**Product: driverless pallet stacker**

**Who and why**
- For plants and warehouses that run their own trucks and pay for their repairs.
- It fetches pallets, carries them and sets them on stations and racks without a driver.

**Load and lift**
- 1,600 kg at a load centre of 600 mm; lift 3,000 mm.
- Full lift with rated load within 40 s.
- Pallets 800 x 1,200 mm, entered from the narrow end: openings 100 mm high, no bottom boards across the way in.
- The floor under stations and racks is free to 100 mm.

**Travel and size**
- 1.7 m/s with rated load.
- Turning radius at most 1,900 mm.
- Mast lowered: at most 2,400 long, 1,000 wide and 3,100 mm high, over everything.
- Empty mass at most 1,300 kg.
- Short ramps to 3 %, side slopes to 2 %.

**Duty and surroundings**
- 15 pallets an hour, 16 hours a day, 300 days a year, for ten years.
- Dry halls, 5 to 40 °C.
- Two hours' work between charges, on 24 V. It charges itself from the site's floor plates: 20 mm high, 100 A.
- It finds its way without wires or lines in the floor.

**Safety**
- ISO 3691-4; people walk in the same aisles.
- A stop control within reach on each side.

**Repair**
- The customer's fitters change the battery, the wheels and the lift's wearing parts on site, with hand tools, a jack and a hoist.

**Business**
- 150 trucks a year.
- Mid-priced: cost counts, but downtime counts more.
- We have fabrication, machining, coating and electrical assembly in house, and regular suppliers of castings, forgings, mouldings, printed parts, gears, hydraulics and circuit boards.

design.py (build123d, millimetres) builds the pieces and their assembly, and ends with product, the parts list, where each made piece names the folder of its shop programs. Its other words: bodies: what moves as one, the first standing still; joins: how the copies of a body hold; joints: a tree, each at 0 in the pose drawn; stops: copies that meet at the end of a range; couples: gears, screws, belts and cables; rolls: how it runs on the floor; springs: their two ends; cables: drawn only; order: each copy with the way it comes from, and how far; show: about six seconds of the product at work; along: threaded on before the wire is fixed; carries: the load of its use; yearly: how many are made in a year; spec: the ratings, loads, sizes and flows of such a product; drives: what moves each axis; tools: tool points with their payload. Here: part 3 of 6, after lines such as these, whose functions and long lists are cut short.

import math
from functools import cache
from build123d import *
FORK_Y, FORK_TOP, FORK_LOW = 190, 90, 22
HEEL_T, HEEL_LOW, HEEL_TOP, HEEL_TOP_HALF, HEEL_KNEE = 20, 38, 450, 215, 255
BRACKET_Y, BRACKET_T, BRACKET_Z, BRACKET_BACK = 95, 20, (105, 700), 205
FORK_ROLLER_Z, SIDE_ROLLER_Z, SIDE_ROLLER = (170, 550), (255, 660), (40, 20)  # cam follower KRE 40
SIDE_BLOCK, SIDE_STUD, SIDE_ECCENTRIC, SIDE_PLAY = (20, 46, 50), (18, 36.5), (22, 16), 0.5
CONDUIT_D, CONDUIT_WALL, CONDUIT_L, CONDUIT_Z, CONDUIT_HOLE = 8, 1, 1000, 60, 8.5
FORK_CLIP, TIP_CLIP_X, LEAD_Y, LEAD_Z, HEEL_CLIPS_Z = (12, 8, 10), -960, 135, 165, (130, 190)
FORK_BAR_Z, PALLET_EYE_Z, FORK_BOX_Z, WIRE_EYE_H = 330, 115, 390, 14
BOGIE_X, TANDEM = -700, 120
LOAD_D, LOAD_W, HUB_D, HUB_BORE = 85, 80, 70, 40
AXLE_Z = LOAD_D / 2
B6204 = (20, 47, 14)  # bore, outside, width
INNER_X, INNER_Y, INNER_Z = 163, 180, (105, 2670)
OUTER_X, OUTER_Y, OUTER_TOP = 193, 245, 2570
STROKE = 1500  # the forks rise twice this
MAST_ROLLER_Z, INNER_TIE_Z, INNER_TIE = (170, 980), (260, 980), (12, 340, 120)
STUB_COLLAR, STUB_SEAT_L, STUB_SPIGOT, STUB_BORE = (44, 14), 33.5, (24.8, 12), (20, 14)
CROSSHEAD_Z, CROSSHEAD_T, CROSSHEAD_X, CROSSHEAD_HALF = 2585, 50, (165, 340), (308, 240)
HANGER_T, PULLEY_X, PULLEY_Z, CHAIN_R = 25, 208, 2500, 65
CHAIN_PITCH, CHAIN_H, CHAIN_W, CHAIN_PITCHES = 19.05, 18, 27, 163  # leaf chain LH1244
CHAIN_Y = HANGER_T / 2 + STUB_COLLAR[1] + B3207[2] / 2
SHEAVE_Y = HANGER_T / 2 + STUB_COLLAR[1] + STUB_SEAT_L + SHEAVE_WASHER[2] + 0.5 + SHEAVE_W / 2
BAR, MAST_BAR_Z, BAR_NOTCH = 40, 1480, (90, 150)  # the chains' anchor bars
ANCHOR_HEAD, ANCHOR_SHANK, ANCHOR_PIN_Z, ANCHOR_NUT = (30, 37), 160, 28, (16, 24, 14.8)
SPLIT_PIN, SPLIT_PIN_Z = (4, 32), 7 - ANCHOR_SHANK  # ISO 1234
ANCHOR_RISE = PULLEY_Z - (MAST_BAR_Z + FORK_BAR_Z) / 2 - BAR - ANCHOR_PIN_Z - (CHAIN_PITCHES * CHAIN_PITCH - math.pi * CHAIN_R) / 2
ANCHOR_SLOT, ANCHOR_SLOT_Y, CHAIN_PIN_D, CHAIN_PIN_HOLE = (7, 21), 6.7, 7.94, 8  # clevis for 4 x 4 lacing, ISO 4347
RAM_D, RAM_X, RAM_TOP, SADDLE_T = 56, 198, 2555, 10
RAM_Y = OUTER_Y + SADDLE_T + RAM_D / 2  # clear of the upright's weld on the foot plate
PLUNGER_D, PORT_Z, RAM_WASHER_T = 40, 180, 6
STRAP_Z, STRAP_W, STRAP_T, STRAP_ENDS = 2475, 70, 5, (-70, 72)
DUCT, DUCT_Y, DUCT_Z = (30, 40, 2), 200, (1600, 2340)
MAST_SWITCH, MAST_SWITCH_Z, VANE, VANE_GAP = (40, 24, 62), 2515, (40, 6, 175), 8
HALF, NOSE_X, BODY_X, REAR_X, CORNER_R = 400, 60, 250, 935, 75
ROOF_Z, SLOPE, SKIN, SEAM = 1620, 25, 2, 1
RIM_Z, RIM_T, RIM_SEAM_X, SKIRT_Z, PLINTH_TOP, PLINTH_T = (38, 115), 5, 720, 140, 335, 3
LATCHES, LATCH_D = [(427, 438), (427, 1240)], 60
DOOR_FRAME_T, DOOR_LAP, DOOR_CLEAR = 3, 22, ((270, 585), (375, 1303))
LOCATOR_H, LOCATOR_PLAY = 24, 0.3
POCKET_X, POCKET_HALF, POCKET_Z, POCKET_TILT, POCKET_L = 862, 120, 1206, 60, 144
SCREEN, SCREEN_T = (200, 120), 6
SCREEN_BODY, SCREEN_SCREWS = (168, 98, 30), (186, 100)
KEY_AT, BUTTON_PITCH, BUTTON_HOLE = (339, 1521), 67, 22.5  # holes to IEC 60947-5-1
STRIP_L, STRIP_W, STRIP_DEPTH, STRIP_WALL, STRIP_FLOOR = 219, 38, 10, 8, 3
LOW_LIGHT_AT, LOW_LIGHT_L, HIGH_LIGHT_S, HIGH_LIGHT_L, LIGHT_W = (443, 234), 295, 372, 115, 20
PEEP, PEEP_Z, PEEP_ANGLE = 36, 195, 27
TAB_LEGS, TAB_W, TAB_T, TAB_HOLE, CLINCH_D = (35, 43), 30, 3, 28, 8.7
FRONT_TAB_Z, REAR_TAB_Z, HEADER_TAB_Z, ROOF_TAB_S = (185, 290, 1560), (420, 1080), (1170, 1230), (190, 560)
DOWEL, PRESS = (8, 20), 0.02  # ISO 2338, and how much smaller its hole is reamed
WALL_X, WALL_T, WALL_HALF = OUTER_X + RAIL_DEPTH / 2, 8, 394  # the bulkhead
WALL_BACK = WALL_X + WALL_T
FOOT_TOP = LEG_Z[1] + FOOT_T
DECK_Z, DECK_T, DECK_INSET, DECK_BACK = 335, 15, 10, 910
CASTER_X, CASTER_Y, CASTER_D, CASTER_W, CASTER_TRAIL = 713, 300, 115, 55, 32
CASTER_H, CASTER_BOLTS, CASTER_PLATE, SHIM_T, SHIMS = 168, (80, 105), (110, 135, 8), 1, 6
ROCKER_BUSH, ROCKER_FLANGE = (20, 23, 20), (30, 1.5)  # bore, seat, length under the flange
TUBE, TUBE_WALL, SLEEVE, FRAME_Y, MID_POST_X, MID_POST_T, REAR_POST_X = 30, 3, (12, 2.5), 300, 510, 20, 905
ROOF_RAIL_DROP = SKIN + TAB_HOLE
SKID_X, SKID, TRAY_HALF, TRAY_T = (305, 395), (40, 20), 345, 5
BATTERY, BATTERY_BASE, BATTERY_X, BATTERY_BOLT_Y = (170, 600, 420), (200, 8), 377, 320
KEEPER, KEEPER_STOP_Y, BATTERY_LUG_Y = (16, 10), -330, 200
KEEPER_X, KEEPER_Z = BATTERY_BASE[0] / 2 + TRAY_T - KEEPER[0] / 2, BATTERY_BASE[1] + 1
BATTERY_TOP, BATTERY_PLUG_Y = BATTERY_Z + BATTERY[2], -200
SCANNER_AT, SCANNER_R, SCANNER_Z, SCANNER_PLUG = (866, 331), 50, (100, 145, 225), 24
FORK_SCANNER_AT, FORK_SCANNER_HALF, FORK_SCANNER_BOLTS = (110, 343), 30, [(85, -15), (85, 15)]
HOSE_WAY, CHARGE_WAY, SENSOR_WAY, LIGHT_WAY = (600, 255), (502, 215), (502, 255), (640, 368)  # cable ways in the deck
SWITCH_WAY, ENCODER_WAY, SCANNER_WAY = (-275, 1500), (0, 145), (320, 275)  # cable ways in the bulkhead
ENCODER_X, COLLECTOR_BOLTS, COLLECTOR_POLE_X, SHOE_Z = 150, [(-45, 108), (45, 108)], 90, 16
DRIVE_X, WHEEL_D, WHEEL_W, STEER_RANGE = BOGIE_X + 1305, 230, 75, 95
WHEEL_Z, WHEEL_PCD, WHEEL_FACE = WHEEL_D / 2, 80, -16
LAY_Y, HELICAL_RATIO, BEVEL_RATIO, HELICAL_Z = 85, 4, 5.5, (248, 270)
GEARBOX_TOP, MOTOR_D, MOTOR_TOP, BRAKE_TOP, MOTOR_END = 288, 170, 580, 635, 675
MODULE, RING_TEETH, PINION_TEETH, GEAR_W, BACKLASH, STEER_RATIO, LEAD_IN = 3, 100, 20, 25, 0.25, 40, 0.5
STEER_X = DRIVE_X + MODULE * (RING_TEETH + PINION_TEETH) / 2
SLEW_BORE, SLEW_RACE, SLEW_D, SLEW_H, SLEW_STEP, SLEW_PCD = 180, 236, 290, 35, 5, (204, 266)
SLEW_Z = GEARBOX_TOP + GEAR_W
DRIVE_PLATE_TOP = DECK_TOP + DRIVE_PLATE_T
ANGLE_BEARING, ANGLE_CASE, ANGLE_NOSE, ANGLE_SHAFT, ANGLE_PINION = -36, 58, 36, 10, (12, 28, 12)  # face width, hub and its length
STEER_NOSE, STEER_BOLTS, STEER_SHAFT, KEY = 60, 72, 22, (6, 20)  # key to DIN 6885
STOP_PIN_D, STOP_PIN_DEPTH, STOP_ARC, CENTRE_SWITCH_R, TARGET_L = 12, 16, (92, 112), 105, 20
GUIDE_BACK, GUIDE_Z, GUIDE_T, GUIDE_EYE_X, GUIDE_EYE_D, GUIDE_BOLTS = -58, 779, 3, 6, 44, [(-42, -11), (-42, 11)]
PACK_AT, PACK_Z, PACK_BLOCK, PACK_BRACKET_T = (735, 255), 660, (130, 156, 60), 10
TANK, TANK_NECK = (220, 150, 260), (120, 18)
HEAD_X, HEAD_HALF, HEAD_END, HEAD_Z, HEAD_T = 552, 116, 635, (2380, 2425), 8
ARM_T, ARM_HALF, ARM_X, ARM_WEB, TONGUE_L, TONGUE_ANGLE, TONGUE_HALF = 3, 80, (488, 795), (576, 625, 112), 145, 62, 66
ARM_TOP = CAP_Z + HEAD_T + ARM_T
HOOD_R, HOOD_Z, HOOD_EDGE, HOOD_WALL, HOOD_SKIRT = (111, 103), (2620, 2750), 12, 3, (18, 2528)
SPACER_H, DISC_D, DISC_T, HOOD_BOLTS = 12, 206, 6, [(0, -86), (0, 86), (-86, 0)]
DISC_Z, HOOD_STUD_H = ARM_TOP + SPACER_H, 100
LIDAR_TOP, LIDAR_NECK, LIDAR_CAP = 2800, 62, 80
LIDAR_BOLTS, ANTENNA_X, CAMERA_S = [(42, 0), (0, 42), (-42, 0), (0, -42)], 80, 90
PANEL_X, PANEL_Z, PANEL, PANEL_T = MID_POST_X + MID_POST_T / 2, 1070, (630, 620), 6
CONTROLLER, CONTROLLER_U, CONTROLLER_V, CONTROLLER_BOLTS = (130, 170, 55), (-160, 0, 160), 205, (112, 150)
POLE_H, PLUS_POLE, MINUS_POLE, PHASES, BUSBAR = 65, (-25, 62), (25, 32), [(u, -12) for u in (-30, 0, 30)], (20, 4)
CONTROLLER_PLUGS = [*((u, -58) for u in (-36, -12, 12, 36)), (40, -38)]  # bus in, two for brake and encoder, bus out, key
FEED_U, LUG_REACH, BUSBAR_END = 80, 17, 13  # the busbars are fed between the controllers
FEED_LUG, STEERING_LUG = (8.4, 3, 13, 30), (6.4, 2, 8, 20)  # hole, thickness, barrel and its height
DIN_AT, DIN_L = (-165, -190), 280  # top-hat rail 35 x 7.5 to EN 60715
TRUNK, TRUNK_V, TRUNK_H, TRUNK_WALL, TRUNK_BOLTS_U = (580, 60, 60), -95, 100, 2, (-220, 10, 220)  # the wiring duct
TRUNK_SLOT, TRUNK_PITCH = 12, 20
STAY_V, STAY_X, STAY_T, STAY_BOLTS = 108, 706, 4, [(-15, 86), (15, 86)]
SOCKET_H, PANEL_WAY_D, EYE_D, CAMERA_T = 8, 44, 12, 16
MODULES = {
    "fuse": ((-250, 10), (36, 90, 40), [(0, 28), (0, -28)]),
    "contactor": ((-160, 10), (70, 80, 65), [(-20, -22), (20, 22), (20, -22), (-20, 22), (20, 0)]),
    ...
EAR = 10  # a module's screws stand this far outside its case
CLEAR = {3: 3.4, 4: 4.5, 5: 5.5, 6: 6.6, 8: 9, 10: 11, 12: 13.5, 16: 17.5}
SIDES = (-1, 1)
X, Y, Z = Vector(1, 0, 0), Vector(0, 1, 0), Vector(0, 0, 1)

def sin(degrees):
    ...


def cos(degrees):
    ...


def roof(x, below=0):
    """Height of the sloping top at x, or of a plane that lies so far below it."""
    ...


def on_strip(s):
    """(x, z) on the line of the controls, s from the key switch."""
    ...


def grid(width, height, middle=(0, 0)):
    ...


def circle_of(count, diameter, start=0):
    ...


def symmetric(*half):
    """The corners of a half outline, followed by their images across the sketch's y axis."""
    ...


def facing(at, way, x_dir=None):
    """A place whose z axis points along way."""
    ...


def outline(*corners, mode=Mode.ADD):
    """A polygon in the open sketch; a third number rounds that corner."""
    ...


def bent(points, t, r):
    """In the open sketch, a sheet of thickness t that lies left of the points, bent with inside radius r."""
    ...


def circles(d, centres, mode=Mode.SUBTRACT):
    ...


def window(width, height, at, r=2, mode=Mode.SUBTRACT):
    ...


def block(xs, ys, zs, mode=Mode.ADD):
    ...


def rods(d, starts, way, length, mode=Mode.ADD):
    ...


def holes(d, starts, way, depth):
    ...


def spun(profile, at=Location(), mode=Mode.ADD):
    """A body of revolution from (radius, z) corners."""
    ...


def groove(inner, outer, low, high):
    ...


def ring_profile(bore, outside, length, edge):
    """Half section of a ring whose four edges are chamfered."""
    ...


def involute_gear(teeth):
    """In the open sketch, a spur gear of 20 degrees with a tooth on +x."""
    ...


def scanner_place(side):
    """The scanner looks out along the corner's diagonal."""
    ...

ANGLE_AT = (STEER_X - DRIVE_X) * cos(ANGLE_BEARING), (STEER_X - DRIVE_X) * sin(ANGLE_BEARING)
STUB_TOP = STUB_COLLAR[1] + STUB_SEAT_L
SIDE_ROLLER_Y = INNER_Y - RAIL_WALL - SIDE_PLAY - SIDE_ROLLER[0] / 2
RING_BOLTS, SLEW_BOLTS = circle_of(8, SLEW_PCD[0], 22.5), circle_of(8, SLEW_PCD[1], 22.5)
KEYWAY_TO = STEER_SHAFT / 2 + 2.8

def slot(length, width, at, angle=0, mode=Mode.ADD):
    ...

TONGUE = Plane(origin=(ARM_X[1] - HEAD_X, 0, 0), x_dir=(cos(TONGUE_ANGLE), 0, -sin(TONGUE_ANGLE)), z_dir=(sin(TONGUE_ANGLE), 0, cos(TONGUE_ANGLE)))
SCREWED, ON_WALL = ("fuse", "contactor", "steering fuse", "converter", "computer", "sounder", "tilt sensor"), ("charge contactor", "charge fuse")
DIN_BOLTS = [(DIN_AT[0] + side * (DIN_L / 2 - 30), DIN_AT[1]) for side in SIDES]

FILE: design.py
def pan_head_screw(d, length, head, height):
    with BuildPart() as screw:
        spun([(0, -length), (d / 2 - 0.5, -length), (d / 2, 0.5 - length), (d / 2, 0), (head / 2, 0), (head / 2, 0.3 * height), (head / 4, height), (0, height)])
    return screw.part


def make_set_screw(d, length):
    """ISO 4026"""
    with BuildPart() as screw:
        spun([(0, -length), (d / 2 - 0.6, -length), (d / 2, 0.6 - length), (d / 2, 0), (0, 0)])
        with BuildSketch():
            RegularPolygon(d / 4, 6, major_radius=False)
        extrude(amount=-d, mode=Mode.SUBTRACT)
    return screw.part


def hexagon(across, height, bore, z=0):
    """In the open part, a hexagon that stands on z."""
    with BuildSketch(Plane.XY.offset(z)) as section:
        RegularPolygon(across / 2, 6, major_radius=False)
        if bore:
            Circle(bore / 2, mode=Mode.SUBTRACT)
    extrude(section.sketch, amount=height)


def make_nut(d, across, height):
    with BuildPart() as nut:
        hexagon(across, height, d)
    return nut.part


def make_lock_nut():
    """ISO 7040, M8"""
    with BuildPart() as nut:
        hexagon(13, 6.8, 8)
        spun([(4, 6.8), (6.1, 6.8), (6.1, 9.2), (4, 9.2)])
    return nut.part


def make_split_pin():
    wire, eye, stud = 1.4, 7.4, 9
    leg = SPLIT_PIN[1] - 2 * stud
    with BuildPart() as split_pin:
        with BuildSketch():
            bent([(-stud - 1, 0), (stud + 1, 0), (stud + 1 + leg * cos(60), leg * sin(60))], wire, 0.5)
            mirror(about=Plane.XZ)
            circles(eye, [(-stud - eye / 2, 0)], Mode.ADD)
            circles(eye - 2 * wire, [(-stud - eye / 2, 0)])
        extrude(amount=1.2, both=True)
    return split_pin.part


def make_rocker_bush():
    """Origin under its flange. It is made 0.04 larger than its seat."""
    (bore, seat, length), (flange, t) = ROCKER_BUSH, ROCKER_FLANGE
    r = seat / 2 + PRESS
    with BuildPart() as bush:
        spun([(bore / 2, -length), (r - 0.5, -length), (r, 0.5 - length), (r, 0), (flange / 2, 0), (flange / 2, t), (bore / 2 + 0.5, t), (bore / 2, t - 0.5)])
    return bush.part


def make_conduit_bush():
    """Guards the lead where it leaves the conduit."""
    r = CONDUIT_D / 2
    with BuildPart() as bush:
        spun([(2.3, -8), (r - CONDUIT_WALL, -8), (r - CONDUIT_WALL, 0), (r, 0), (r, 1.5), (2.3, 1.5, 0.8)])
    return bush.part


def make_circlip(bore, outside, t):
    with BuildPart() as clip:
        spun(ring_profile(bore, outside, t, 0.1))
        block((0, outside), (-bore / 12, bore / 12), (0, t), Mode.SUBTRACT)
    return clip.part


def make_e_clip(bore, outside, t):
    """DIN 6799"""
    with BuildPart() as clip:
        with BuildSketch():
            Circle(outside / 2)
            Circle(bore / 2, mode=Mode.SUBTRACT)
            with Locations((outside / 2, 0)):
                Rectangle(outside, 0.87 * bore, mode=Mode.SUBTRACT)
        extrude(amount=t)
    return clip.part


def make_clinch_nut():
    """M6"""
    with BuildPart() as nut:
        spun([(3, -0.9), (CLINCH_D / 2, -0.9), (CLINCH_D / 2, 0), (5.5, 0), (5.5, 4), (3, 4)])
    return nut.part


def make_cable_clip():
    """Its back lies on y = 0."""
    length, width, height = FORK_CLIP
    with BuildPart() as clip:
        block((-length / 2, length / 2), (0, width), (-height / 2, height / 2))
        holes(4.2, [(-length / 2, width / 2, 0)], X, length)
    return clip.part


def make_wire_eye():
    with BuildPart() as eye:
        spun([(0, -8), (3, -8), (3, 0), (6, 0), (6, WIRE_EYE_H, 2), (0, WIRE_EYE_H)])
    return eye.part


def make_grommet(hole, t):
    """For a hole in a wall that lies from z = 0 to t."""
    r = hole / 2
    with BuildPart() as grommet:
        spun([(r - 3, -2), (r + 3, -2), (r + 3, 0), (r, 0), (r, t), (r + 3, t), (r + 3, t + 2), (r - 3, t + 2)])
    return grommet.part


# The drive's cables where they are gathered: three phases, the brake, and two of the encoder
BUNDLE = [(10, 6, -11), (10, 6, 0), (10, 6, 11), (5, -6, -10), (5, -6, 0), (5, -6, 10)]  # diameter, x, y


def make_cable_grip():
    """A split rubber plug that is squeezed into the stay, with a hole for each cable."""
    r = GUIDE_EYE_D / 2
    with BuildPart() as grip:
        spun([(0, -6), (r + 3, -6), (r + 3, 0), (r, 0), (r, STAY_T), (r + 3, STAY_T), (r + 3, STAY_T + 2), (0, STAY_T + 2)])
        for d, x, y in BUNDLE:
            holes(d, [(x, y, -6)], Z, STAY_T + 8)
    return grip.part


def make_cable_lug(hole, t, barrel, height):
    """Right-angled; its barrel stands on +x."""
    with BuildPart() as lug:
        with BuildSketch():
            slot(LUG_REACH + 17, 17, (LUG_REACH / 2, 0))
            circles(hole, [(0, 0)])
        extrude(amount=t)
        rods(barrel, [(LUG_REACH, 0, 0)], Z, height)
    return lug.part


def make_wiring_duct():
    """Along x, with a bead on each rim for its lid."""
    (length, width, height), t = TRUNK, TRUNK_WALL
    half = width / 2
    with BuildPart() as duct:
        with BuildSketch(Plane.YZ):
            outline(*symmetric((half, 0), (half, height - 2), (half + 0.6, height - 2), (half, height), (half - t, height), (half - t, t)))
        extrude(amount=length / 2, both=True)
        with BuildSketch(Plane.XZ):
            with Locations((0, height / 2 + 1)):
                with GridLocations(TRUNK_PITCH, 0, length // TRUNK_PITCH, 1):
                    Rectangle(TRUNK_SLOT, height - 8)
        extrude(amount=width, both=True, mode=Mode.SUBTRACT)
        holes(CLEAR[5], [(u, 0, 0) for u in TRUNK_BOLTS_U], Z, t)
    return duct.part


def make_duct_lid():
    """Origin on the duct's rims."""
    half = TRUNK[1] / 2
    with BuildPart() as lid:
        with BuildSketch(Plane.YZ):
            outline(*symmetric((half + 0.7, 0), (half + 0.7, -2.05), (half + 0.1, -2.05), (half + 0.7, -4), (half + 2, -4), (half + 2, 1.5)))
        extrude(amount=TRUNK[0] / 2, both=True)
    return lid.part


def make_cable_gland():
    """M16 x 1.5"""
    with BuildPart() as gland:
        spun([(0, -8), (8, -8), (8, 0), (7.6, 0), (7.6, 5.5), (10.6, 5.5), (10.6, 19), (10, 20.1), (7.6, 25), (0, 25)])
        hexagon(19, 3.5, 0)
        holes(9.3, [(0, 0, -8)], Z, 33)
    return gland.part


def make_duct_bush():
    """Guards the cables where they leave the duct."""
    width, height, wall = DUCT
    with BuildPart() as bush:
        with BuildSketch():
            RectangleRounded(width - 2 * wall, height - 2 * wall, wall / 2)
        extrude(amount=-10)
        with BuildSketch():
            RectangleRounded(width, height, 1.5 * wall)
        extrude(amount=3)
        with BuildSketch():
            RectangleRounded(width - 3.5 * wall, height - 3.5 * wall, wall)
        extrude(amount=10, both=True, mode=Mode.SUBTRACT)
    return bush.part


def make_standoff(d, across, height):
    with BuildPart() as standoff:
        hexagon(across, height, 0)
        rods(d, [(0, 0, 0)], -Z, 6)
        holes(d, [(0, 0, height)], -Z, 8)
    return standoff.part


def make_insert():
    """M4 x 6, heat-set"""
    with BuildPart() as insert:
        spun([(2, 0), (2.5, 0), (2.5, -6), (2, -6)])
    return insert.part


def make_key():
    with BuildPart() as key:
        block((KEYWAY_TO - 0.3 - KEY[0], KEYWAY_TO - 0.3), (-KEY[0] / 2, KEY[0] / 2), (0, KEY[1]))
    return key.part


def make_din_rail():
    with BuildPart() as rail:
        with BuildSketch(Plane.YZ):
            outline(*symmetric((13.5, 0), (13.5, 6.5), (17.5, 6.5), (17.5, 7.5), (12.5, 7.5), (12.5, 1)))
        extrude(amount=DIN_L / 2, both=True)
        holes(CLEAR[5], [(u - DIN_AT[0], 0, 0) for u, _ in DIN_BOLTS], Z, 1)
    return rail.part


# ---------------------------------------------------------------- bought: lift, but for the cylinders' tops
GLAND_L, PISTON_L, PORT_X, G38 = 40, 40, 33, 16.66
PISTON_Z = RAM_TOP - GLAND_L - STROKE - PISTON_L - FOOT_TOP


def make_cylinder_barrel():
    """Origin at its foot. The plunger's head stops on a shoulder below and on the gland above; port G3/8."""
    top, port, r = RAM_TOP - FOOT_TOP, PORT_Z - FOOT_TOP, RAM_D / 2
    with BuildPart() as barrel:
        spun([(0, -15), (9, -15), (10, -14), (10, 0), (r, 0), (r, top - 3), (r - 3, top), (PLUNGER_D / 2 + 0.05, top), (PLUNGER_D / 2 + 0.05, top - GLAND_L),
              (23, top - GLAND_L), (23, PISTON_Z), (19, PISTON_Z), (19, port - 15), (0, port - 15)])
        rods(26, [(19, 0, port)], X, PORT_X - 19)
        holes(G38, [(0, 0, port)], X, PORT_X)
        holes(10, [(0, 0, -15)], Z, 25)
    return barrel.part


def make_cylinder_plunger():
    top = CROSSHEAD_Z - FOOT_TOP
    with BuildPart() as plunger:
        spun([(0, PISTON_Z), (22.95, PISTON_Z), (22.95, PISTON_Z + PISTON_L), (PLUNGER_D / 2, PISTON_Z + PISTON_L), (PLUNGER_D / 2, top), (0, top)])
        holes(16, [(0, 0, top)], -Z, 36)
    return plunger.part


BURST_L, HOSE_END_L = 46, 48


def make_burst_valve():
    """A long nipple that reaches through the bulkhead, where a spanner has room for it and for the hose's nut."""
    with BuildPart() as valve:
        spun([(4, -10), (G38 / 2, -10), (G38 / 2, 0), (11, 0), (11, BURST_L), (G38 / 2, BURST_L), (G38 / 2, BURST_L + 12), (4, BURST_L + 12)])
        hexagon(22, 12, 8, BURST_L - 12)
    return valve.part


def make_hose_end():
    """Origin at the mouth of its nut."""
    with BuildPart() as end:
        hexagon(22, 16, 0)
        rods(19, [(0, 0, 16)], Z, HOSE_END_L - 16)
        holes(G38, [(0, 0, 0)], Z, 10)
        holes(8, [(0, 0, 0)], Z, HOSE_END_L)
    return end.part


def leaf_chain(links):
    """Along z from its first pin; the end link is its two inner packs of plates, which enter the anchor."""
    r, end = CHAIN_H / 2, links * CHAIN_PITCH
    with BuildPart() as chain:
        with BuildSketch(Plane.XZ):
            circles(CHAIN_H, [(0, k * CHAIN_PITCH) for k in range(1, links + 1)], Mode.ADD)
            with Locations((0, (end + CHAIN_PITCH) / 2)):
                Rectangle(1.4 * r, end - CHAIN_PITCH)
        extrude(amount=CHAIN_W / 2, both=True)
        with BuildSketch(*(Plane.XZ.offset(side * ANCHOR_SLOT_Y) for side in SIDES)):
            slot(CHAIN_PITCH + CHAIN_H - 2, CHAIN_H - 2, (0, CHAIN_PITCH / 2), 90)
            circles(CHAIN_PIN_HOLE, [(0, 0)])
        extrude(amount=ANCHOR_SLOT[0] / 2 - 0.2, both=True)
        rods(CHAIN_PIN_D, [(0, -CHAIN_W / 2 - 1.5, k * CHAIN_PITCH) for k in range(1, links + 1)], Y, CHAIN_W + 3)
    return chain.part


CHAIN_CLIP_Z = ANCHOR_HEAD[0] + 0.4


def make_chain_pin():
    """Origin under its head."""
    r, end = CHAIN_PIN_D / 2, CHAIN_CLIP_Z + 3.5
    with BuildPart() as part:
        spun([(0, -2.5), (6, -2.5), (6, 0), (r, 0), (r, end - 0.6), (r - 0.6, end), (0, end)])
        groove(6, CHAIN_PIN_HOLE, CHAIN_CLIP_Z, CHAIN_CLIP_Z + 0.75)
    return part.part


def make_side_roller_stud():
    (d, length), (collar, deep), end = SIDE_STUD, SIDE_ECCENTRIC, SIDE_ROLLER[1] + 1
    with BuildPart() as stud:
        spun([(0, -length), (d / 2, -length), (d / 2, -deep), (collar / 2 - 0.02, -deep), (collar / 2 - 0.02, 0), (15, 0), (15, 1), (11, 1), (11, end), (15, end), (15, end + 1), (0, end + 1)])
        with BuildSketch(Plane.XY.offset(end + 1)):
            RegularPolygon(3, 6, major_radius=False)
        extrude(amount=-6, mode=Mode.SUBTRACT)
    return stud.part


def make_side_roller_ring():
    with BuildPart() as tread:
        spun([(r, z + 1.05) for r, z in ring_profile(22.06, SIDE_ROLLER[0], SIDE_ROLLER[1] - 0.1, 0.4)])
    return tread.part


PACK_PORTS = [(HOSE_WAY[0] - PACK_AT[0], y, PACK_BLOCK[2] / 2 - 11) for y in (-20, 20)]  # elbows that point down at the deck's hose way
PUMP_BOLTS = [(0, side * 30, 0) for side in SIDES]
PACK_POLES = [(-35, y, PACK_BLOCK[2] + 220) for y in (-30, 0, 30)]


def make_valve_block():
    """With check, relief and lowering valves. Origin at the middle of its underside."""
    x, y, z = PACK_BLOCK[0] / 2, PACK_BLOCK[1] / 2, PACK_BLOCK[2]
    with BuildPart() as valves:
        block((-x, x), (-y, y), (0, z))
        for port_x, port_y, port_z in PACK_PORTS:
            block((port_x - 11, -x), (port_y - 11, port_y + 11), (port_z, port_z + 22))
        rods(G38, PACK_PORTS, -Z, 12)
        rods(38, [(-25, -y, z / 2)], -Y, 55)  # the lowering valve's coil
        rods(24, [(30, -y, z / 2)], -Y, 30)  # the relief valve
        holes(10, [(side * 41, y, z / 2) for side in SIDES], -Y, 16)
        spun([(54, 0), (57, 0), (57, -13), (56, -14), (54, -14)])  # the tank's spigot
        holes(17.1, [(0, 0, 0)], Z, z)
        holes(8, PUMP_BOLTS, Z, 14)
    return valves.part


def make_pump_motor():
    low = PACK_BLOCK[2]
    with BuildPart() as motor:
        spun([(8.55, low), (55, low), (55, low + 20), (62, low + 25), (62, low + 210), (56, low + 220), (0, low + 220), (0, low + 212), (8.55, low + 212),
              (8.55, low + 190), (35, low + 190), (35, low + 29.9), (8.55, low + 29.9)])
        rods(12, PACK_POLES, Z, 15)
    return motor.part


def make_pump_rotor():
    low = PACK_BLOCK[2]
    with BuildPart() as rotor:
        spun([(0, -40), (17, -40), (17, -28), (8.5, -28), (8.5, low + 30), (34.5, low + 30), (34.5, low + 185), (8.5, low + 185), (8.5, low + 210), (0, low + 210)])
    return rotor.part


def make_gear_pump():
    with BuildPart() as pump:
        block((-35, 35), (-40, 40), (-70, 0))
        rods(16, [(0, 0, -70)], -Z, 165)
        rods(44, [(0, 0, -235)], -Z, 35)  # suction filter
        spun([(0, 0), (8.55, 0), (8.55, -27.9), (17.1, -27.9), (17.1, -40.1), (0, -40.1)], mode=Mode.SUBTRACT)
        holes(CLEAR[8], PUMP_BOLTS, -Z, 70)
    return pump.part


def make_oil_tank():
    """Holds 7 litres, of which 5.9 can be drawn; the plungers take 3.8."""
    neck, below = TANK_NECK
    with BuildPart() as tank:
        for wall, mode in ((0, Mode.ADD), (3, Mode.SUBTRACT)):
            with BuildSketch(Plane.XY.offset(-below - wall)):
                window(TANK[0] - 2 * wall, TANK[1] - 2 * wall, (5, 0), 25 - wall, Mode.ADD)
            extrude(amount=2 * wall - TANK[2], mode=mode)
            rods(neck - 2 * wall, [(0, 0, 0)], -Z, below + wall, mode)
        rods(34, [(88, 0, -below)], Z, 22)  # filler cap with breather
    return tank.part


# ---------------------------------------------------------------- bought: drive unit, on the steering axis
AXLE = facing((0, 0, WHEEL_Z), Y, X)  # z of a profile is y of the truck
MOTOR_Z = GEARBOX_TOP + 4
MOTOR_POLES = [(70, y, MOTOR_TOP) for y in (-26, 0, 26)]
OUTPUT_BEARING_Y, LAY_BEARING_Z, ROTOR_BEARING_Z = (20, 108), (198, 228), (MOTOR_Z + 8, MOTOR_TOP - 23)
FLANGE_Y = (-4, 9)
CROWN_R_OUT, CROWN_R_IN = 75, 55


def make_gear_housing():
    with BuildPart() as housing:
        rods(236, [(0, 0, 238)], Z, GEARBOX_TOP - 238)
        rods(156, [(0, LAY_Y, 238)], Z, 42)
        spigot, end = SLEW_BORE / 2 - 0.03, SLEW_Z + 10  # passes through the ring gear into the slewing ring
        spun([(0, GEARBOX_TOP), (spigot, GEARBOX_TOP), (spigot, end - 1), (spigot - 1, end), (MOTOR_D / 2 + 0.1, end), (MOTOR_D / 2 + 0.1, MOTOR_Z), (0, MOTOR_Z)])
        block((-45, 45), (47, 133), (WHEEL_Z, 240))
        spun([(0, 10), (45, 10), (45, 45), (88, 45, 6), (88, 116, 6), (45, 135), (0, 135)], AXLE)
        spun([(0, 10), (34, 10), (34, 39), (25, 39), (25, 53), (80, 53), (80, 108), (31, 108), (31, 127), (0, 127)], AXLE, Mode.SUBTRACT)
        holes(52, [(0, LAY_Y, 180)], Z, 66)
        holes(142, [(0, LAY_Y, HELICAL_Z[0] - 3)], Z, 28)
        holes(40, [(0, 0, HELICAL_Z[0] - 3)], Z, 50)
        holes(10, [(x, y, GEARBOX_TOP) for x, y in RING_BOLTS], -Z, 14)
    return housing.part


def make_output_shaft():
    out, inside = (LAY_Y - r / BEVEL_RATIO for r in (CROWN_R_OUT, CROWN_R_IN))
    with BuildPart() as shaft:
        spun([(0, -14), (19.97, -14), (19.97, FLANGE_Y[0]), (52, FLANGE_Y[0]), (52, FLANGE_Y[1]), (19.97, FLANGE_Y[1]), (19.97, 58), (CROWN_R_OUT, 58),
              (CROWN_R_OUT, out), (CROWN_R_IN, inside), (CROWN_R_IN, 68), (14.97, 68), (14.97, 126), (0, 126)], AXLE)
        holes(12, [(x, FLANGE_Y[0], WHEEL_Z + z) for x, z in circle_of(5, WHEEL_PCD, 90)], Y, 13)
    return shaft.part


def make_lay_shaft():
    wheel = LAY_Y * HELICAL_RATIO / (HELICAL_RATIO + 1)
    cone = [(r / BEVEL_RATIO - 0.3, WHEEL_Z + r) for r in (CROWN_R_IN, CROWN_R_OUT)]
    with BuildPart() as shaft:
        spun([(0, cone[0][1]), *cone, (12.47, cone[1][1]), (12.47, HELICAL_Z[0]), (wheel, HELICAL_Z[0]), (wheel, HELICAL_Z[1]), (0, HELICAL_Z[1])], Pos(0, LAY_Y, 0))
    return shaft.part


def make_traction_rotor():
    pinion = LAY_Y / (HELICAL_RATIO + 1) - 0.3
    with BuildPart() as rotor:
        spun([(0, HELICAL_Z[0]), (pinion, HELICAL_Z[0]), (pinion, HELICAL_Z[1]), (12.47, HELICAL_Z[1]), (12.47, 350), (44.5, 350), (44.5, 510),
              (12.47, 510), (12.47, BRAKE_TOP - 5), (6, BRAKE_TOP - 5), (6, MOTOR_END - 15), (0, MOTOR_END - 15)])
    return rotor.part


def make_traction_stator():
    with BuildPart() as stator:
        spun([(45, 350), (50, 350), (50, 330, 8), (70, 330, 8), (70, 350), (75, 350), (75, 510), (70, 510), (70, 530, 8), (50, 530, 8), (50, 510), (45, 510)])
    return stator.part


def make_motor_frame():
    r = MOTOR_D / 2
    with BuildPart() as frame:
        spun([(26, MOTOR_Z), (r, MOTOR_Z), (r, MOTOR_TOP, 3), (26, MOTOR_TOP), (26, 550), (75, 550), (75, 325), (26, 325)])
        holes(8, [(x, y, 380) for x, y in circle_of(24, MOTOR_D)], Z, 170)  # cooling flutes
        rods(12, MOTOR_POLES, Z, 20)
    return frame.part


def make_brake_body():
    with BuildPart() as brake:
        spun([(14, MOTOR_TOP), (63, MOTOR_TOP), (63, BRAKE_TOP, 4), (14, BRAKE_TOP), (14, MOTOR_TOP + 15), (48, MOTOR_TOP + 15), (48, MOTOR_TOP + 6), (14, MOTOR_TOP + 6)])
        holes(5, [(x, y, BRAKE_TOP) for x, y in GUIDE_BOLTS], -Z, 10)
    return brake.part


def make_shaft_encoder():
    with BuildPart() as encoder:
        spun([(6.1, 0), (29, 0), (29, MOTOR_END - BRAKE_TOP, 3), (0, MOTOR_END - BRAKE_TOP), (0, 30), (6.1, 30)])
    return encoder.part

def make_drive_wheel():
    """A dished iron centre, origin on the axle."""
    half, rim = WHEEL_W / 2, WHEEL_D / 2 - 20
    with BuildPart() as wheel:
        spun([(20, WHEEL_FACE), (60, WHEEL_FACE), (80, -half), (rim, -half), (rim, half), (rim - 8, half), (rim - 12, FLANGE_Y[0], 8), (20, FLANGE_Y[0])])
        holes(CLEAR[12], [(x, y, WHEEL_FACE) for x, y in circle_of(5, WHEEL_PCD, -90)], Z, FLANGE_Y[0] - WHEEL_FACE)
    return wheel.part


def make_drive_tyre():
    half, rim = WHEEL_W / 2, WHEEL_D / 2 - 20
    with BuildPart() as tyre:
        spun([(rim, -half), (WHEEL_D / 2, 3 - half, 5), (WHEEL_D / 2, half - 3, 5), (rim, half)])
    return tyre.part


def race(r):
    """Where the slewing ring's two rings meet, at its balls."""
    middle = (SLEW_H + SLEW_STEP) / 2
    return [(r, middle - 6), (r + 4, middle), (r, middle + 6)]


def make_slewing_inner():
    r = SLEW_RACE / 2 - 0.06
    with BuildPart() as inner:
        spun([(SLEW_BORE / 2, 0), (r, 0), *race(r), (r, SLEW_H), (SLEW_BORE / 2, SLEW_H)])
        holes(CLEAR[10], [(x, y, 0) for x, y in RING_BOLTS], Z, SLEW_H)
        holes(17.5, [(x, y, SLEW_H) for x, y in RING_BOLTS], -Z, 11)
        holes(STOP_PIN_D, [(side * SLEW_PCD[0] / 2, 0, SLEW_H) for side in SIDES], -Z, STOP_PIN_DEPTH)
    return inner.part


def make_slewing_outer():
    r, top = SLEW_RACE / 2, SLEW_STEP + SLEW_H
    with BuildPart() as outer:
        spun([(r, SLEW_STEP), *race(r), (r, top), (SLEW_D / 2 - 1, top), (SLEW_D / 2, top - 1), (SLEW_D / 2, SLEW_STEP)])
        holes(10, [(x, y, top) for x, y in SLEW_BOLTS], -Z, 30)
    return outer.part


STEER_MOTOR_Z = (470, 600)


def make_steering_gearbox():
    top = STEER_MOTOR_Z[0]
    with BuildPart() as gearbox:
        spun([(14.05, SLEW_Z + 3), (STEER_NOSE / 2 - 1, SLEW_Z + 3), (STEER_NOSE / 2 - 0.03, SLEW_Z + 4), (STEER_NOSE / 2 - 0.03, DRIVE_PLATE_TOP), (40, DRIVE_PLATE_TOP),
              (40, top), (5.05, top), (5.05, top - 8), (32, top - 8), (32, 399.9), (14.05, 399.9)])
        with BuildSketch(Plane.XY.offset(DRIVE_PLATE_TOP)):
            RectangleRounded(92, 92, 8)
            circles(70, [(0, 0)])
            circles(CLEAR[8], grid(STEER_BOLTS, STEER_BOLTS))
        extrude(amount=10)
    return gearbox.part


def make_steering_output():
    """The planet carrier and its keyed shaft."""
    r = STEER_SHAFT / 2 - 0.01
    with BuildPart() as shaft:
        spun([(0, GEARBOX_TOP - 4), (r - 1, GEARBOX_TOP - 4), (r, GEARBOX_TOP - 3), (r, SLEW_Z), (14, SLEW_Z), (14, 400), (30, 400), (30, 440), (8.3, 440), (8.3, 420), (0, 420)])
        groove(21, STEER_SHAFT + 2, GEARBOX_TOP - 1.3, GEARBOX_TOP)
        block((KEYWAY_TO - 0.3 - KEY[0], STEER_SHAFT), (-KEY[0] / 2, KEY[0] / 2), (GEARBOX_TOP + 2, GEARBOX_TOP + 2 + KEY[1]), Mode.SUBTRACT)
    return shaft.part


def make_steering_stator():
    low, top = STEER_MOTOR_Z
    with BuildPart() as stator:
        spun([(5.05, low), (40, low), (40, top, 4), (5.05, top), (5.05, top - 24), (23, top - 24), (23, low + 19.9), (5.05, low + 19.9)])
    return stator.part


def make_steering_rotor():
    low, top = STEER_MOTOR_Z
    with BuildPart() as rotor:
        spun([(0, 421), (8, 421), (8, 460), (5, 460), (5, low + 20), (22.5, low + 20), (22.5, top - 30), (5, top - 30), (5, top + 25), (0, top + 25)])
    return rotor.part


ANGLE_PINION_Z, ANGLE_NOSE_Z, ANGLE_TOP, ANGLE_FLAT = GEARBOX_TOP + 2, GEARBOX_TOP + 28, 60, 4.5
ANGLE_SCREW_Z = ANGLE_PINION[0] + ANGLE_PINION[2] / 2


def make_angle_encoder():
    """Origin on the drive plate; its nose carries the shaft's bearings down to the ring gear."""
    low = ANGLE_NOSE_Z - DRIVE_PLATE_TOP
    with BuildPart() as encoder:
        eared_case(ANGLE_CASE, ANGLE_CASE, ANGLE_TOP, 6)
        spun([(0, low), (ANGLE_NOSE / 2 - 1, low), (ANGLE_NOSE / 2 - 0.03, low + 1), (ANGLE_NOSE / 2 - 0.03, 0), (0, 0)])
        rods(14, [(0, 0, ANGLE_TOP)], Z, SOCKET_H)
        holes(ANGLE_SHAFT + 0.1, [(0, 0, low)], Z, -low)
        holes(16.1, [(0, 0, 0)], Z, 6.2)
    return encoder.part


def make_angle_shaft():
    """Origin at its lower end, which has a flat."""
    top = DRIVE_PLATE_TOP - ANGLE_PINION_Z
    with BuildPart() as shaft:
        spun([(0, 0), (ANGLE_SHAFT / 2 - 0.01, 0), (ANGLE_SHAFT / 2 - 0.01, top + 0.1), (8, top + 0.1), (8, top + 6.1), (0, top + 6.1)])
        block((ANGLE_FLAT, ANGLE_SHAFT), (-ANGLE_SHAFT, ANGLE_SHAFT), (0, ANGLE_PINION[0] + ANGLE_PINION[2]), Mode.SUBTRACT)
    return shaft.part


def make_angle_pinion():
    width, hub, length = ANGLE_PINION
    with BuildPart() as pinion:
        with BuildSketch():
            involute_gear(PINION_TEETH)
        extrude(amount=width)
        rods(hub, [(0, 0, width)], Z, length)
        holes(ANGLE_SHAFT, [(0, 0, 0)], Z, width + length)
        holes(5, [(0, 0, ANGLE_SCREW_Z)], X, hub)
    return pinion.part


CASTER_PLATE_Z = CASTER_H - CASTER_PLATE[2]


def make_load_hub():
    """Both bearing seats are 47 N7."""
    seat, depth, rim = B6204[1] / 2 - 0.01, B6204[2], HUB_D / 2
    half = [(HUB_BORE / 2, depth), (seat, depth), (seat, 0.8), (seat + 0.8, 0), (rim, 0)]
    with BuildPart() as hub:
        spun([*half, *((r, LOAD_W - z) for r, z in reversed(half))])
    return hub.part


def make_load_tyre():
    with BuildPart() as tyre:
        spun([(HUB_D / 2, 0), (LOAD_D / 2, 0, 3), (LOAD_D / 2, LOAD_W, 3), (HUB_D / 2, LOAD_W)])
    return tyre.part


def make_caster_plate():
    """Origin on the floor, under the swivel."""
    with BuildPart() as plate:
        with BuildSketch(Plane.XY.offset(CASTER_PLATE_Z)):
            RectangleRounded(*CASTER_PLATE[:2], 12)
            circles(CLEAR[10], grid(*CASTER_BOLTS))
        extrude(amount=CASTER_PLATE[2])
        spun([(0, 134), (20, 134), (20, 137.9), (15, 137.9), (15, 150), (45, 150), (45, CASTER_PLATE_Z), (0, CASTER_PLATE_Z)])
    return plate.part


def make_caster_fork():
    inside, axle = CASTER_W / 2 + 0.2, (CASTER_TRAIL, CASTER_D / 2)
    with BuildPart() as fork:
        with BuildSketch(Plane.XZ):
            outline((-28, 140), (axle[0] - 14, axle[1] - 18, 12), (axle[0] + 20, axle[1] - 18, 12), (28, 140))
        extrude(amount=inside + 6, both=True)
        block((-50, 100), (-inside, inside), (0, 140), Mode.SUBTRACT)
        spun([(15.1, 138), (45, 138), (45, 149.95), (15.1, 149.95)])
        rods(20, [(axle[0], -inside - 9, axle[1])], Y, 2 * inside + 18)
    return fork.part


def make_caster_wheel():
    half, r = CASTER_W / 2, CASTER_D / 2
    with BuildPart() as wheel:
        spun([(10.04, -half), (r, -half, 5), (r, half, 5), (10.04, half)])
    return wheel.part


# ---------------------------------------------------------------- bought: controls and sensors
def threaded_barrel():
    """In the open part, the M22 x 1.5 barrel and the contact housing of a panel control."""
    spun([(0, 0), (11, 0), (11, -22), (10, -22), (10, -40), (0, -40)])


def make_push_button():
    with BuildPart() as button:
        spun([(0, 0), (14, 0), (14, 9, 1.5), (10.5, 9), (10.5, 8), (10, 8), (10, 11, 1), (0, 11)])
        threaded_barrel()
    return button.part


def make_key_switch():
    with BuildPart() as switch:
        spun([(0, 0), (17.5, 0), (17.5, 24, 4), (0, 24)])
        block((-1.2, 1.2), (-6, 6), (16, 24), Mode.SUBTRACT)
        threaded_barrel()
    return switch.part


def make_stop_body():
    with BuildPart() as body:
        spun([(0, 0), (17, 0), (17, 12, 2), (8, 12), (8, 18), (0, 18)])
        threaded_barrel()
    return body.part


def make_stop_head():
    with BuildPart() as head:
        spun([(0, 18), (12, 18), (20, 21), (20, 30, 5), (0, 33)])
    return head.part


def make_latch_housing():
    r = LATCH_D / 2
    with BuildPart() as housing:
        spun([(6.05, -16), (11, -16), (11, 0), (r, 0), (r, 3), (r - 4, 7), (13, 7), (13, 2), (6.05, 2)])
    return housing.part


def make_latch_spindle():
    with BuildPart() as spindle:
        spun([(0, -16.1), (6, -16.1), (6, 2), (12, 2), (12, 6), (0, 6)])
        block((-4, 4), (-4, 4), (-19, -16))
        block((-9, 9), (-1.5, 1.5), (3, 6), Mode.SUBTRACT)
        holes(6, [(0, 0, -19)], Z, 13)
    return spindle.part


def make_latch_cam():
    """Its cranked tip bears on the back of the door frame"""
    grip = -SKIN - DOOR_FRAME_T
    with BuildPart() as cam:
        with BuildSketch(Plane.XZ):
            bent([(-11, -19.1), (30, -19.1), (48, grip - 3), (76, grip - 3)], 3, 3)
        extrude(amount=10, both=True)
        block((-4.05, 4.05), (-4.05, 4.05), (-20, -15), Mode.SUBTRACT)
    return cam.part


def make_light_bar(length):
    """Origin on the panel's inner face; the lens fills its slot."""
    with BuildPart() as bar:
        with BuildSketch():
            SlotOverall(length - 0.6, LIGHT_W - 0.6)
        extrude(amount=SKIN + 0.5)
        block((-length / 2 - 8, length / 2 + 8), (-16, 16), (-10, 0))
    return bar.part


def make_display():
    with BuildPart() as display:
        with BuildSketch():
            RectangleRounded(*SCREEN, 4)
        extrude(amount=SCREEN_T)
        with BuildSketch():
            RectangleRounded(*SCREEN_BODY[:2], 4)
        extrude(amount=-SCREEN_BODY[2])
        holes(3, [(x, y, 0) for x, y in grid(*SCREEN_SCREWS)], Z, 5)
    return display.part


def make_safety_scanner():
    """Hangs with its optics down, level with the slot"""
    low, neck, top = (z - DECK_Z for z in SCANNER_Z)
    with BuildPart() as scanner:
        spun([(0, low), (33, low, 4), (40, neck), (SCANNER_R, neck), (SCANNER_R, top), (0, top)])
        block((-SCANNER_R, 0), (-SCANNER_R, SCANNER_R), (neck, top))
        rods(14, [(SCANNER_PLUG, 0, top)], Z, 15)
        holes(5, [(-SCANNER_R, side * 22, PEEP_Z - DECK_Z) for side in SIDES], X, 8)
    return scanner.part


LIDAR_H = HOOD_Z[1] - HOOD_WALL - 4 - DISC_Z - DISC_T


def make_lidar_base():
    with BuildPart() as base:
        with BuildSketch():
            RectangleRounded(100, 100, 22)
        extrude(amount=LIDAR_H)
        rods(14, [(0, side * 8, 0) for side in SIDES], -Z, 10)  # data and supply
        holes(5, [(x, y, 0) for x, y in LIDAR_BOLTS], Z, 8)
    return base.part


def make_lidar_head():
    top, neck, cap = LIDAR_TOP - DISC_Z - DISC_T, LIDAR_NECK / 2, LIDAR_CAP / 2
    with BuildPart() as head:
        spun([(0, LIDAR_H), (cap, LIDAR_H), (cap, LIDAR_H + 7), (neck, LIDAR_H + 10), (neck, top - 14), (cap, top - 10), (cap, top - 3, 2), (neck - 6, top), (0, top)])
    return head.part


def make_antenna():
    with BuildPart() as antenna:
        spun([(0, -12), (6, -12), (6, 0), (15, 0), (12, 70, 8), (0, 70)])
    return antenna.part


def make_path_camera():
    """Origin under the tongue"""
    with BuildPart() as camera:
        with BuildSketch():
            RectangleRounded(60, 56, 6)
        extrude(amount=-CAMERA_T)
        rods(10, [(-30, 0, -CAMERA_T / 2)], -X, SOCKET_H)
        rods(12, [(30, side * 12, -CAMERA_T / 2) for side in SIDES], X, 3)
        holes(4, [(0, side * 20, 0) for side in SIDES], -Z, 8)
    return camera.part


SENSOR_BACK = 34


def make_m12_sensor(reach):
    """A barrel M12 x 1 that looks along -z, with its lock nut on z = 0"""
    with BuildPart() as sensor:
        rods(12, [(0, 0, -reach)], Z, reach + SENSOR_BACK)
        hexagon(16, 4, 0)
    return sensor.part


def make_mast_switch():
    """It looks along +y."""
    width, depth, height = MAST_SWITCH
    with BuildPart() as switch:
        block((-width / 2, width / 2), (0, depth), (0, height))
        holes(CLEAR[5], [(side * 13, 0, 20) for side in SIDES], Y, depth)
    return switch.part


def eared_case(width, height, depth, d):
    """In the open part, a case with a screw ear at each end of its y axis."""
    with BuildSketch() as case:
        RectangleRounded(width, height, 4)
    extrude(case.sketch, amount=depth)
    block((-12, 12), (-height / 2 - EAR - 8, height / 2 + EAR + 8), (0, 6))
    holes(CLEAR[d], [(0, side * (height / 2 + EAR), 0) for side in SIDES], Z, 6)


def make_height_encoder():
    with BuildPart() as encoder:
        eared_case(80, 70, 75, 6)
        rods(16, [(PULLEY_X - CHAIN_R - ENCODER_X, 0, 75)], Z, 15)
        rods(14, [(40, 0, ENCODER_WAY[1] - FOOT_TOP)], X, SOCKET_H)
    return encoder.part


FORK_BOX_SOCKETS = (-30, -10, 10, 30)


def make_fork_box():
    """x points down when it is fitted."""
    with BuildPart() as box:
        eared_case(70, 90, 40, 6)
        rods(14, [(35, y, 22) for y in FORK_BOX_SOCKETS], X, SOCKET_H)
    return box.part


def make_module(name):
    _, (width, height, depth), sockets = MODULES[name]
    with BuildPart() as module:
        if name in SCREWED + ON_WALL:
            eared_case(width, height, depth, 5)
        else:
            with BuildSketch(Plane.YZ):
                outline(*symmetric((17.6, 7.5), (17.6, 6.5), (15, 6.5), (15, 3), (height / 2, 3), (height / 2, depth, 4)))
            extrude(amount=width / 2, both=True)
        rods(14, [(u, v, depth) for u, v in sockets], Z, SOCKET_H)
    return module.part


def make_motor_controller():
    width, height, depth = CONTROLLER
    with BuildPart() as controller:
        with BuildSketch():
            RectangleRounded(width, height, 6)
            circles(CLEAR[5], grid(*CONTROLLER_BOLTS))
        extrude(amount=6)
        with BuildSketch():
            RectangleRounded(width - 32, height - 4, 6)
        extrude(amount=depth)
        rods(16, [(u, v, depth) for u, v in (PLUS_POLE, MINUS_POLE, *PHASES)], Z, POLE_H - depth)
        rods(14, [(u, v, depth) for u, v in CONTROLLER_PLUGS], Z, SOCKET_H)
        holes(6, [(u, v, POLE_H) for u, v in (PLUS_POLE, MINUS_POLE)], -Z, 11)
    return controller.part


PLUG, PLUG_POLES, PLUG_PINS = (50, 90, 45), (-28, 0, 28), (10, 6, 10)


def make_battery():
    """Origin at the middle of its underside."""
    x, y, z = BATTERY[0] / 2, BATTERY[1] / 2, BATTERY[2]
    base, lug = BATTERY_BASE[0] / 2, KEEPER_Z + KEEPER[1] + 1
    with BuildPart() as battery:
        with BuildSketch():
            RectangleRounded(*BATTERY[:2], 8)
        extrude(amount=z)
        block((-base, base), (-BATTERY_BOLT_Y - 15, BATTERY_BOLT_Y + 15), (0, BATTERY_BASE[1]))
        holes(CLEAR[8], [(at - BATTERY_X, side * BATTERY_BOLT_Y, 0) for at in SKID_X for side in SIDES], Z, BATTERY_BASE[1])
        block((-base, base), (BATTERY_LUG_Y, BATTERY_LUG_Y + 40), (lug, lug + 15))  # meets the stop screws when the eye is outside the truck
        with BuildSketch(Plane.XY.offset(z / 2)):  # handle
            window(116, 100, (0, -y), 20, Mode.ADD)
            window(92, 76, (0, -y), 8)
        extrude(amount=16)
        with BuildSketch(Plane.YZ):  # lifting eye
            window(60, 100, (0, z), 25, Mode.ADD)
            circles(28, [(0, z + 22)])
        extrude(amount=5, both=True)
        rods(14, [(0, y / 2, z)], Z, SOCKET_H)  # CAN
        for d, at in zip(PLUG_PINS, PLUG_POLES):
            rods(d, [(0, BATTERY_PLUG_Y + at, z)], Z, 30)
    return battery.part


def make_battery_plug():
    """Its sprung sleeves grip the battery's pins; it is pulled by its bow."""
    width, length, height = PLUG
    with BuildPart() as plug:
        with BuildSketch():
            RectangleRounded(width, length, 4)
        extrude(amount=height)
        with BuildSketch(Plane.XY.offset(height)):
            window(110, 60, (0, -length / 2 - 20), 16, Mode.ADD)
            window(90, 36, (0, -length / 2 - 20), 6)
        extrude(amount=-12)
        rods(18, [(0, y, height) for y in PLUG_POLES], Z, SOCKET_H)
        for d, y in zip(PLUG_PINS, PLUG_POLES):
            holes(d - PRESS, [(0, y, 0)], Z, 32)
    return plug.part


def make_charge_collector():
    """Origin on the bulkhead, at the floor; its sprung shoes ride onto a floor plate 20 high, which passes under the heel plate."""
    with BuildPart() as collector:
        block((0, 8), (-60, 60), (RIM_Z[0], 122))
        block((0, 120), (-60, 60), (RIM_Z[0] + 6, 80))
        for side in SIDES:
            block((25, 110), (side * 12, side * 48), (SHOE_Z, 50))
        rods(18, [(COLLECTOR_POLE_X, side * 30, 80) for side in SIDES], Z, SOCKET_H)
        holes(CLEAR[8], [(0, y, z) for y, z in COLLECTOR_BOLTS], X, 8)
    return collector.part


# ---------------------------------------------------------------- places
def lengthwise(y, t, x=0, z=0):
    """For a plate drawn in x and z, of thickness t, whose middle plane is y."""
    return facing((x, y + t / 2, z), -Y, X)


def crosswise(x, y=0, z=0):
    """For a plate drawn in y and z, whose thickness runs back from x."""
    return facing((x, y, z), X, Y)


def tab_place(at, leg, tapped_leg):
    return facing(at, Vector(leg).cross(Vector(tapped_leg)), leg)


def on_side(side, at, depth=0, x_dir=X):
    """On a side panel, looking out; depth is measured in from its outer face."""
    return facing((at[0], side * (HALF - depth), at[1]), side * Y, x_dir)


def on_panel(u, v, h=0):
    return crosswise(PANEL_X + PANEL_T + h, u, PANEL_Z + v)


def on_wall(y, z, h=0):
    return crosswise(WALL_BACK + h, y, z)


def up(x, y, z):
    return Pos(x, y, z)


def down(x, y, z):
    return facing((x, y, z), -Z)


def placed(piece, places):
    return [place * piece for place in places]


DOWN_SLOPE, ROOF_NORMAL = Vector(cos(SLOPE), 0, -sin(SLOPE)), Vector(sin(SLOPE), 0, cos(SLOPE))
ROOF_RAIL_START = Vector(WALL_BACK, 0, roof(WALL_BACK, ROOF_RAIL_DROP))
POCKET_UP = Vector(-cos(POCKET_TILT), 0, sin(POCKET_TILT))
POCKET = facing(Vector(REAR_X - SKIN, 0, POCKET_Z) + POCKET_UP * (POCKET_L / 2), Y.cross(POCKET_UP), Y)
ALONG_TRUCK, EYE_AT = Rot(0, 0, -90), (WALL_X - 12, -OUTER_Y - 14)
DRIVE, STEER, PACK = Pos(DRIVE_X, 0, 0), Pos(STEER_X, 0, 0), Pos(*PACK_AT, PACK_Z)
PINION = STEER * Rot(0, 0, 180 / PINION_TEETH)
ANGLE = DRIVE * Pos(*ANGLE_AT)
ANGLE_GEAR = ANGLE * Pos(0, 0, ANGLE_PINION_Z) * Rot(0, 0, ANGLE_BEARING + 180 / PINION_TEETH)
SCANNERS = [*(scanner_place(side) * Pos(0, 0, DECK_Z) for side in SIDES), Pos(*FORK_SCANNER_AT, DECK_Z) * Rot(0, 0, 180)]  # the third looks along the forks
CAMERA = Pos(HEAD_X, 0, ARM_TOP) * Location(TONGUE) * Pos(CAMERA_S, 0, -ARM_T)
LIDAR = Pos(HEAD_X, 0, DISC_Z + DISC_T)
FORK_BOX = facing((HEEL_T, 0, FORK_BOX_Z), X, -Z)
RAMS = [Pos(RAM_X, side * RAM_Y, FOOT_TOP) for side in SIDES]
RAM_PORTS = [at * crosswise(PORT_X, 0, PORT_Z - FOOT_TOP) for at in RAMS]
HOSE_ENDS = [*(at * Pos(0, 0, BURST_L + 2) for at in RAM_PORTS), *(PACK * down(x, y, z - 2) for x, y, z in PACK_PORTS)]
STRAPS = [Pos(RAM_X, side * (OUTER_Y + SADDLE_T), STRAP_Z) * Rot(90 - 90 * side, 0, 0) for side in SIDES]
CASTERS = [Pos(CASTER_X, side * CASTER_Y, 0) for side in SIDES]
LOAD_WHEELS = [(BOGIE_X + end * TANDEM / 2, side * FORK_Y, AXLE_Z) for side in SIDES for end in SIDES]
LOAD_BEARINGS = [facing((x, y + side * (LOAD_W / 2 - B6204[2]), z), side * Y) for x, y, z in LOAD_WHEELS for side in SIDES]
MAST_STUBS = [facing((OUTER_X, side * INNER_Y, z), side * Y, X) for side in SIDES for z in MAST_ROLLER_Z]
FORK_STUBS = [facing((INNER_X, side * (BRACKET_Y + BRACKET_T), z), side * Y, X) for side in SIDES for z in FORK_ROLLER_Z]
PULLEY_STUBS = [facing((PULLEY_X, side * HANGER_T / 2, PULLEY_Z), side * Y, X) for side in SIDES]
SEAT, STUB_END = Pos(0, 0, STUB_COLLAR[1]), Pos(0, 0, STUB_TOP)
SIDE_BLOCK_X = INNER_X - 6 - SIDE_BLOCK[0] / 2
SIDE_ROLLERS = [facing((SIDE_BLOCK_X + SIDE_BLOCK[0] / 2, side * SIDE_ROLLER_Y, z), X) for side in SIDES for z in SIDE_ROLLER_Z]
ANCHOR_BARS = [(PULLEY_X + CHAIN_R, MAST_BAR_Z), (PULLEY_X - CHAIN_R, FORK_BAR_Z)]
ANCHORS = [Pos(x, side * CHAIN_Y, z + BAR + ANCHOR_RISE) for x, z in ANCHOR_BARS for side in SIDES]
TENSIONER_AT = Pos(PULLEY_X + CHAIN_R, SHEAVE_Y, MAST_BAR_Z)
# Turned so that the lugs' barrels point away from each other: plus from the contactor, minus from the battery, minus from the collector
FEEDS = [on_panel(u, CONTROLLER_V + pole[1], POLE_H + BUSBAR[1]) * Rot(0, 0, turn) for u, pole, turn in ((-FEED_U, PLUS_POLE, 180), (-FEED_U, MINUS_POLE, 0), (FEED_U, MINUS_POLE, 180))]
# The controllers' poles, plus then minus, on top of their busbars; the first has a lug of its own
POLES = [on_panel(at + u, CONTROLLER_V + v, POLE_H) for u, v in (PLUS_POLE, MINUS_POLE) for at in CONTROLLER_U]
POLE_TOPS = [at * Pos(0, 0, BUSBAR[1] if k else STEERING_LUG[1]) for k, at in enumerate(POLES)]
STEERING_FEED = POLES[0] * Rot(0, 0, 180)
FEED_BACKS = [at * down(0, 0, -BUSBAR[1]) for at in FEEDS]
LATCH_PLACES = [on_side(side, at, 0, way) for side in SIDES for at, way in zip(LATCHES, (-Z, Z))]
LOCATOR_Z = DOOR_CLEAR[1][0] + LOCATOR_H / 2, DOOR_CLEAR[1][1] - LOCATOR_H / 2 - 2 * LOCATOR_PLAY
STOP_BUTTONS = [on_side(side, on_strip(4 * BUTTON_PITCH), -1) for side in SIDES]
BUTTONS = [on_side(-1, on_strip(k * BUTTON_PITCH), SKIN + STRIP_DEPTH) for k in range(4)]
LOW_LIGHTS = [on_side(side, LOW_LIGHT_AT, SKIN) for side in SIDES]
HIGH_LIGHTS = [on_side(side, on_strip(HIGH_LIGHT_S), SKIN, DOWN_SLOPE) for side in SIDES]
POST_OUT, POST_IN = FRAME_Y + TUBE / 2, FRAME_Y - TUBE / 2
ROOF_BOLTS = [(side, ROOF_RAIL_START + DOWN_SLOPE * s) for side in SIDES for s in ROOF_TAB_S]
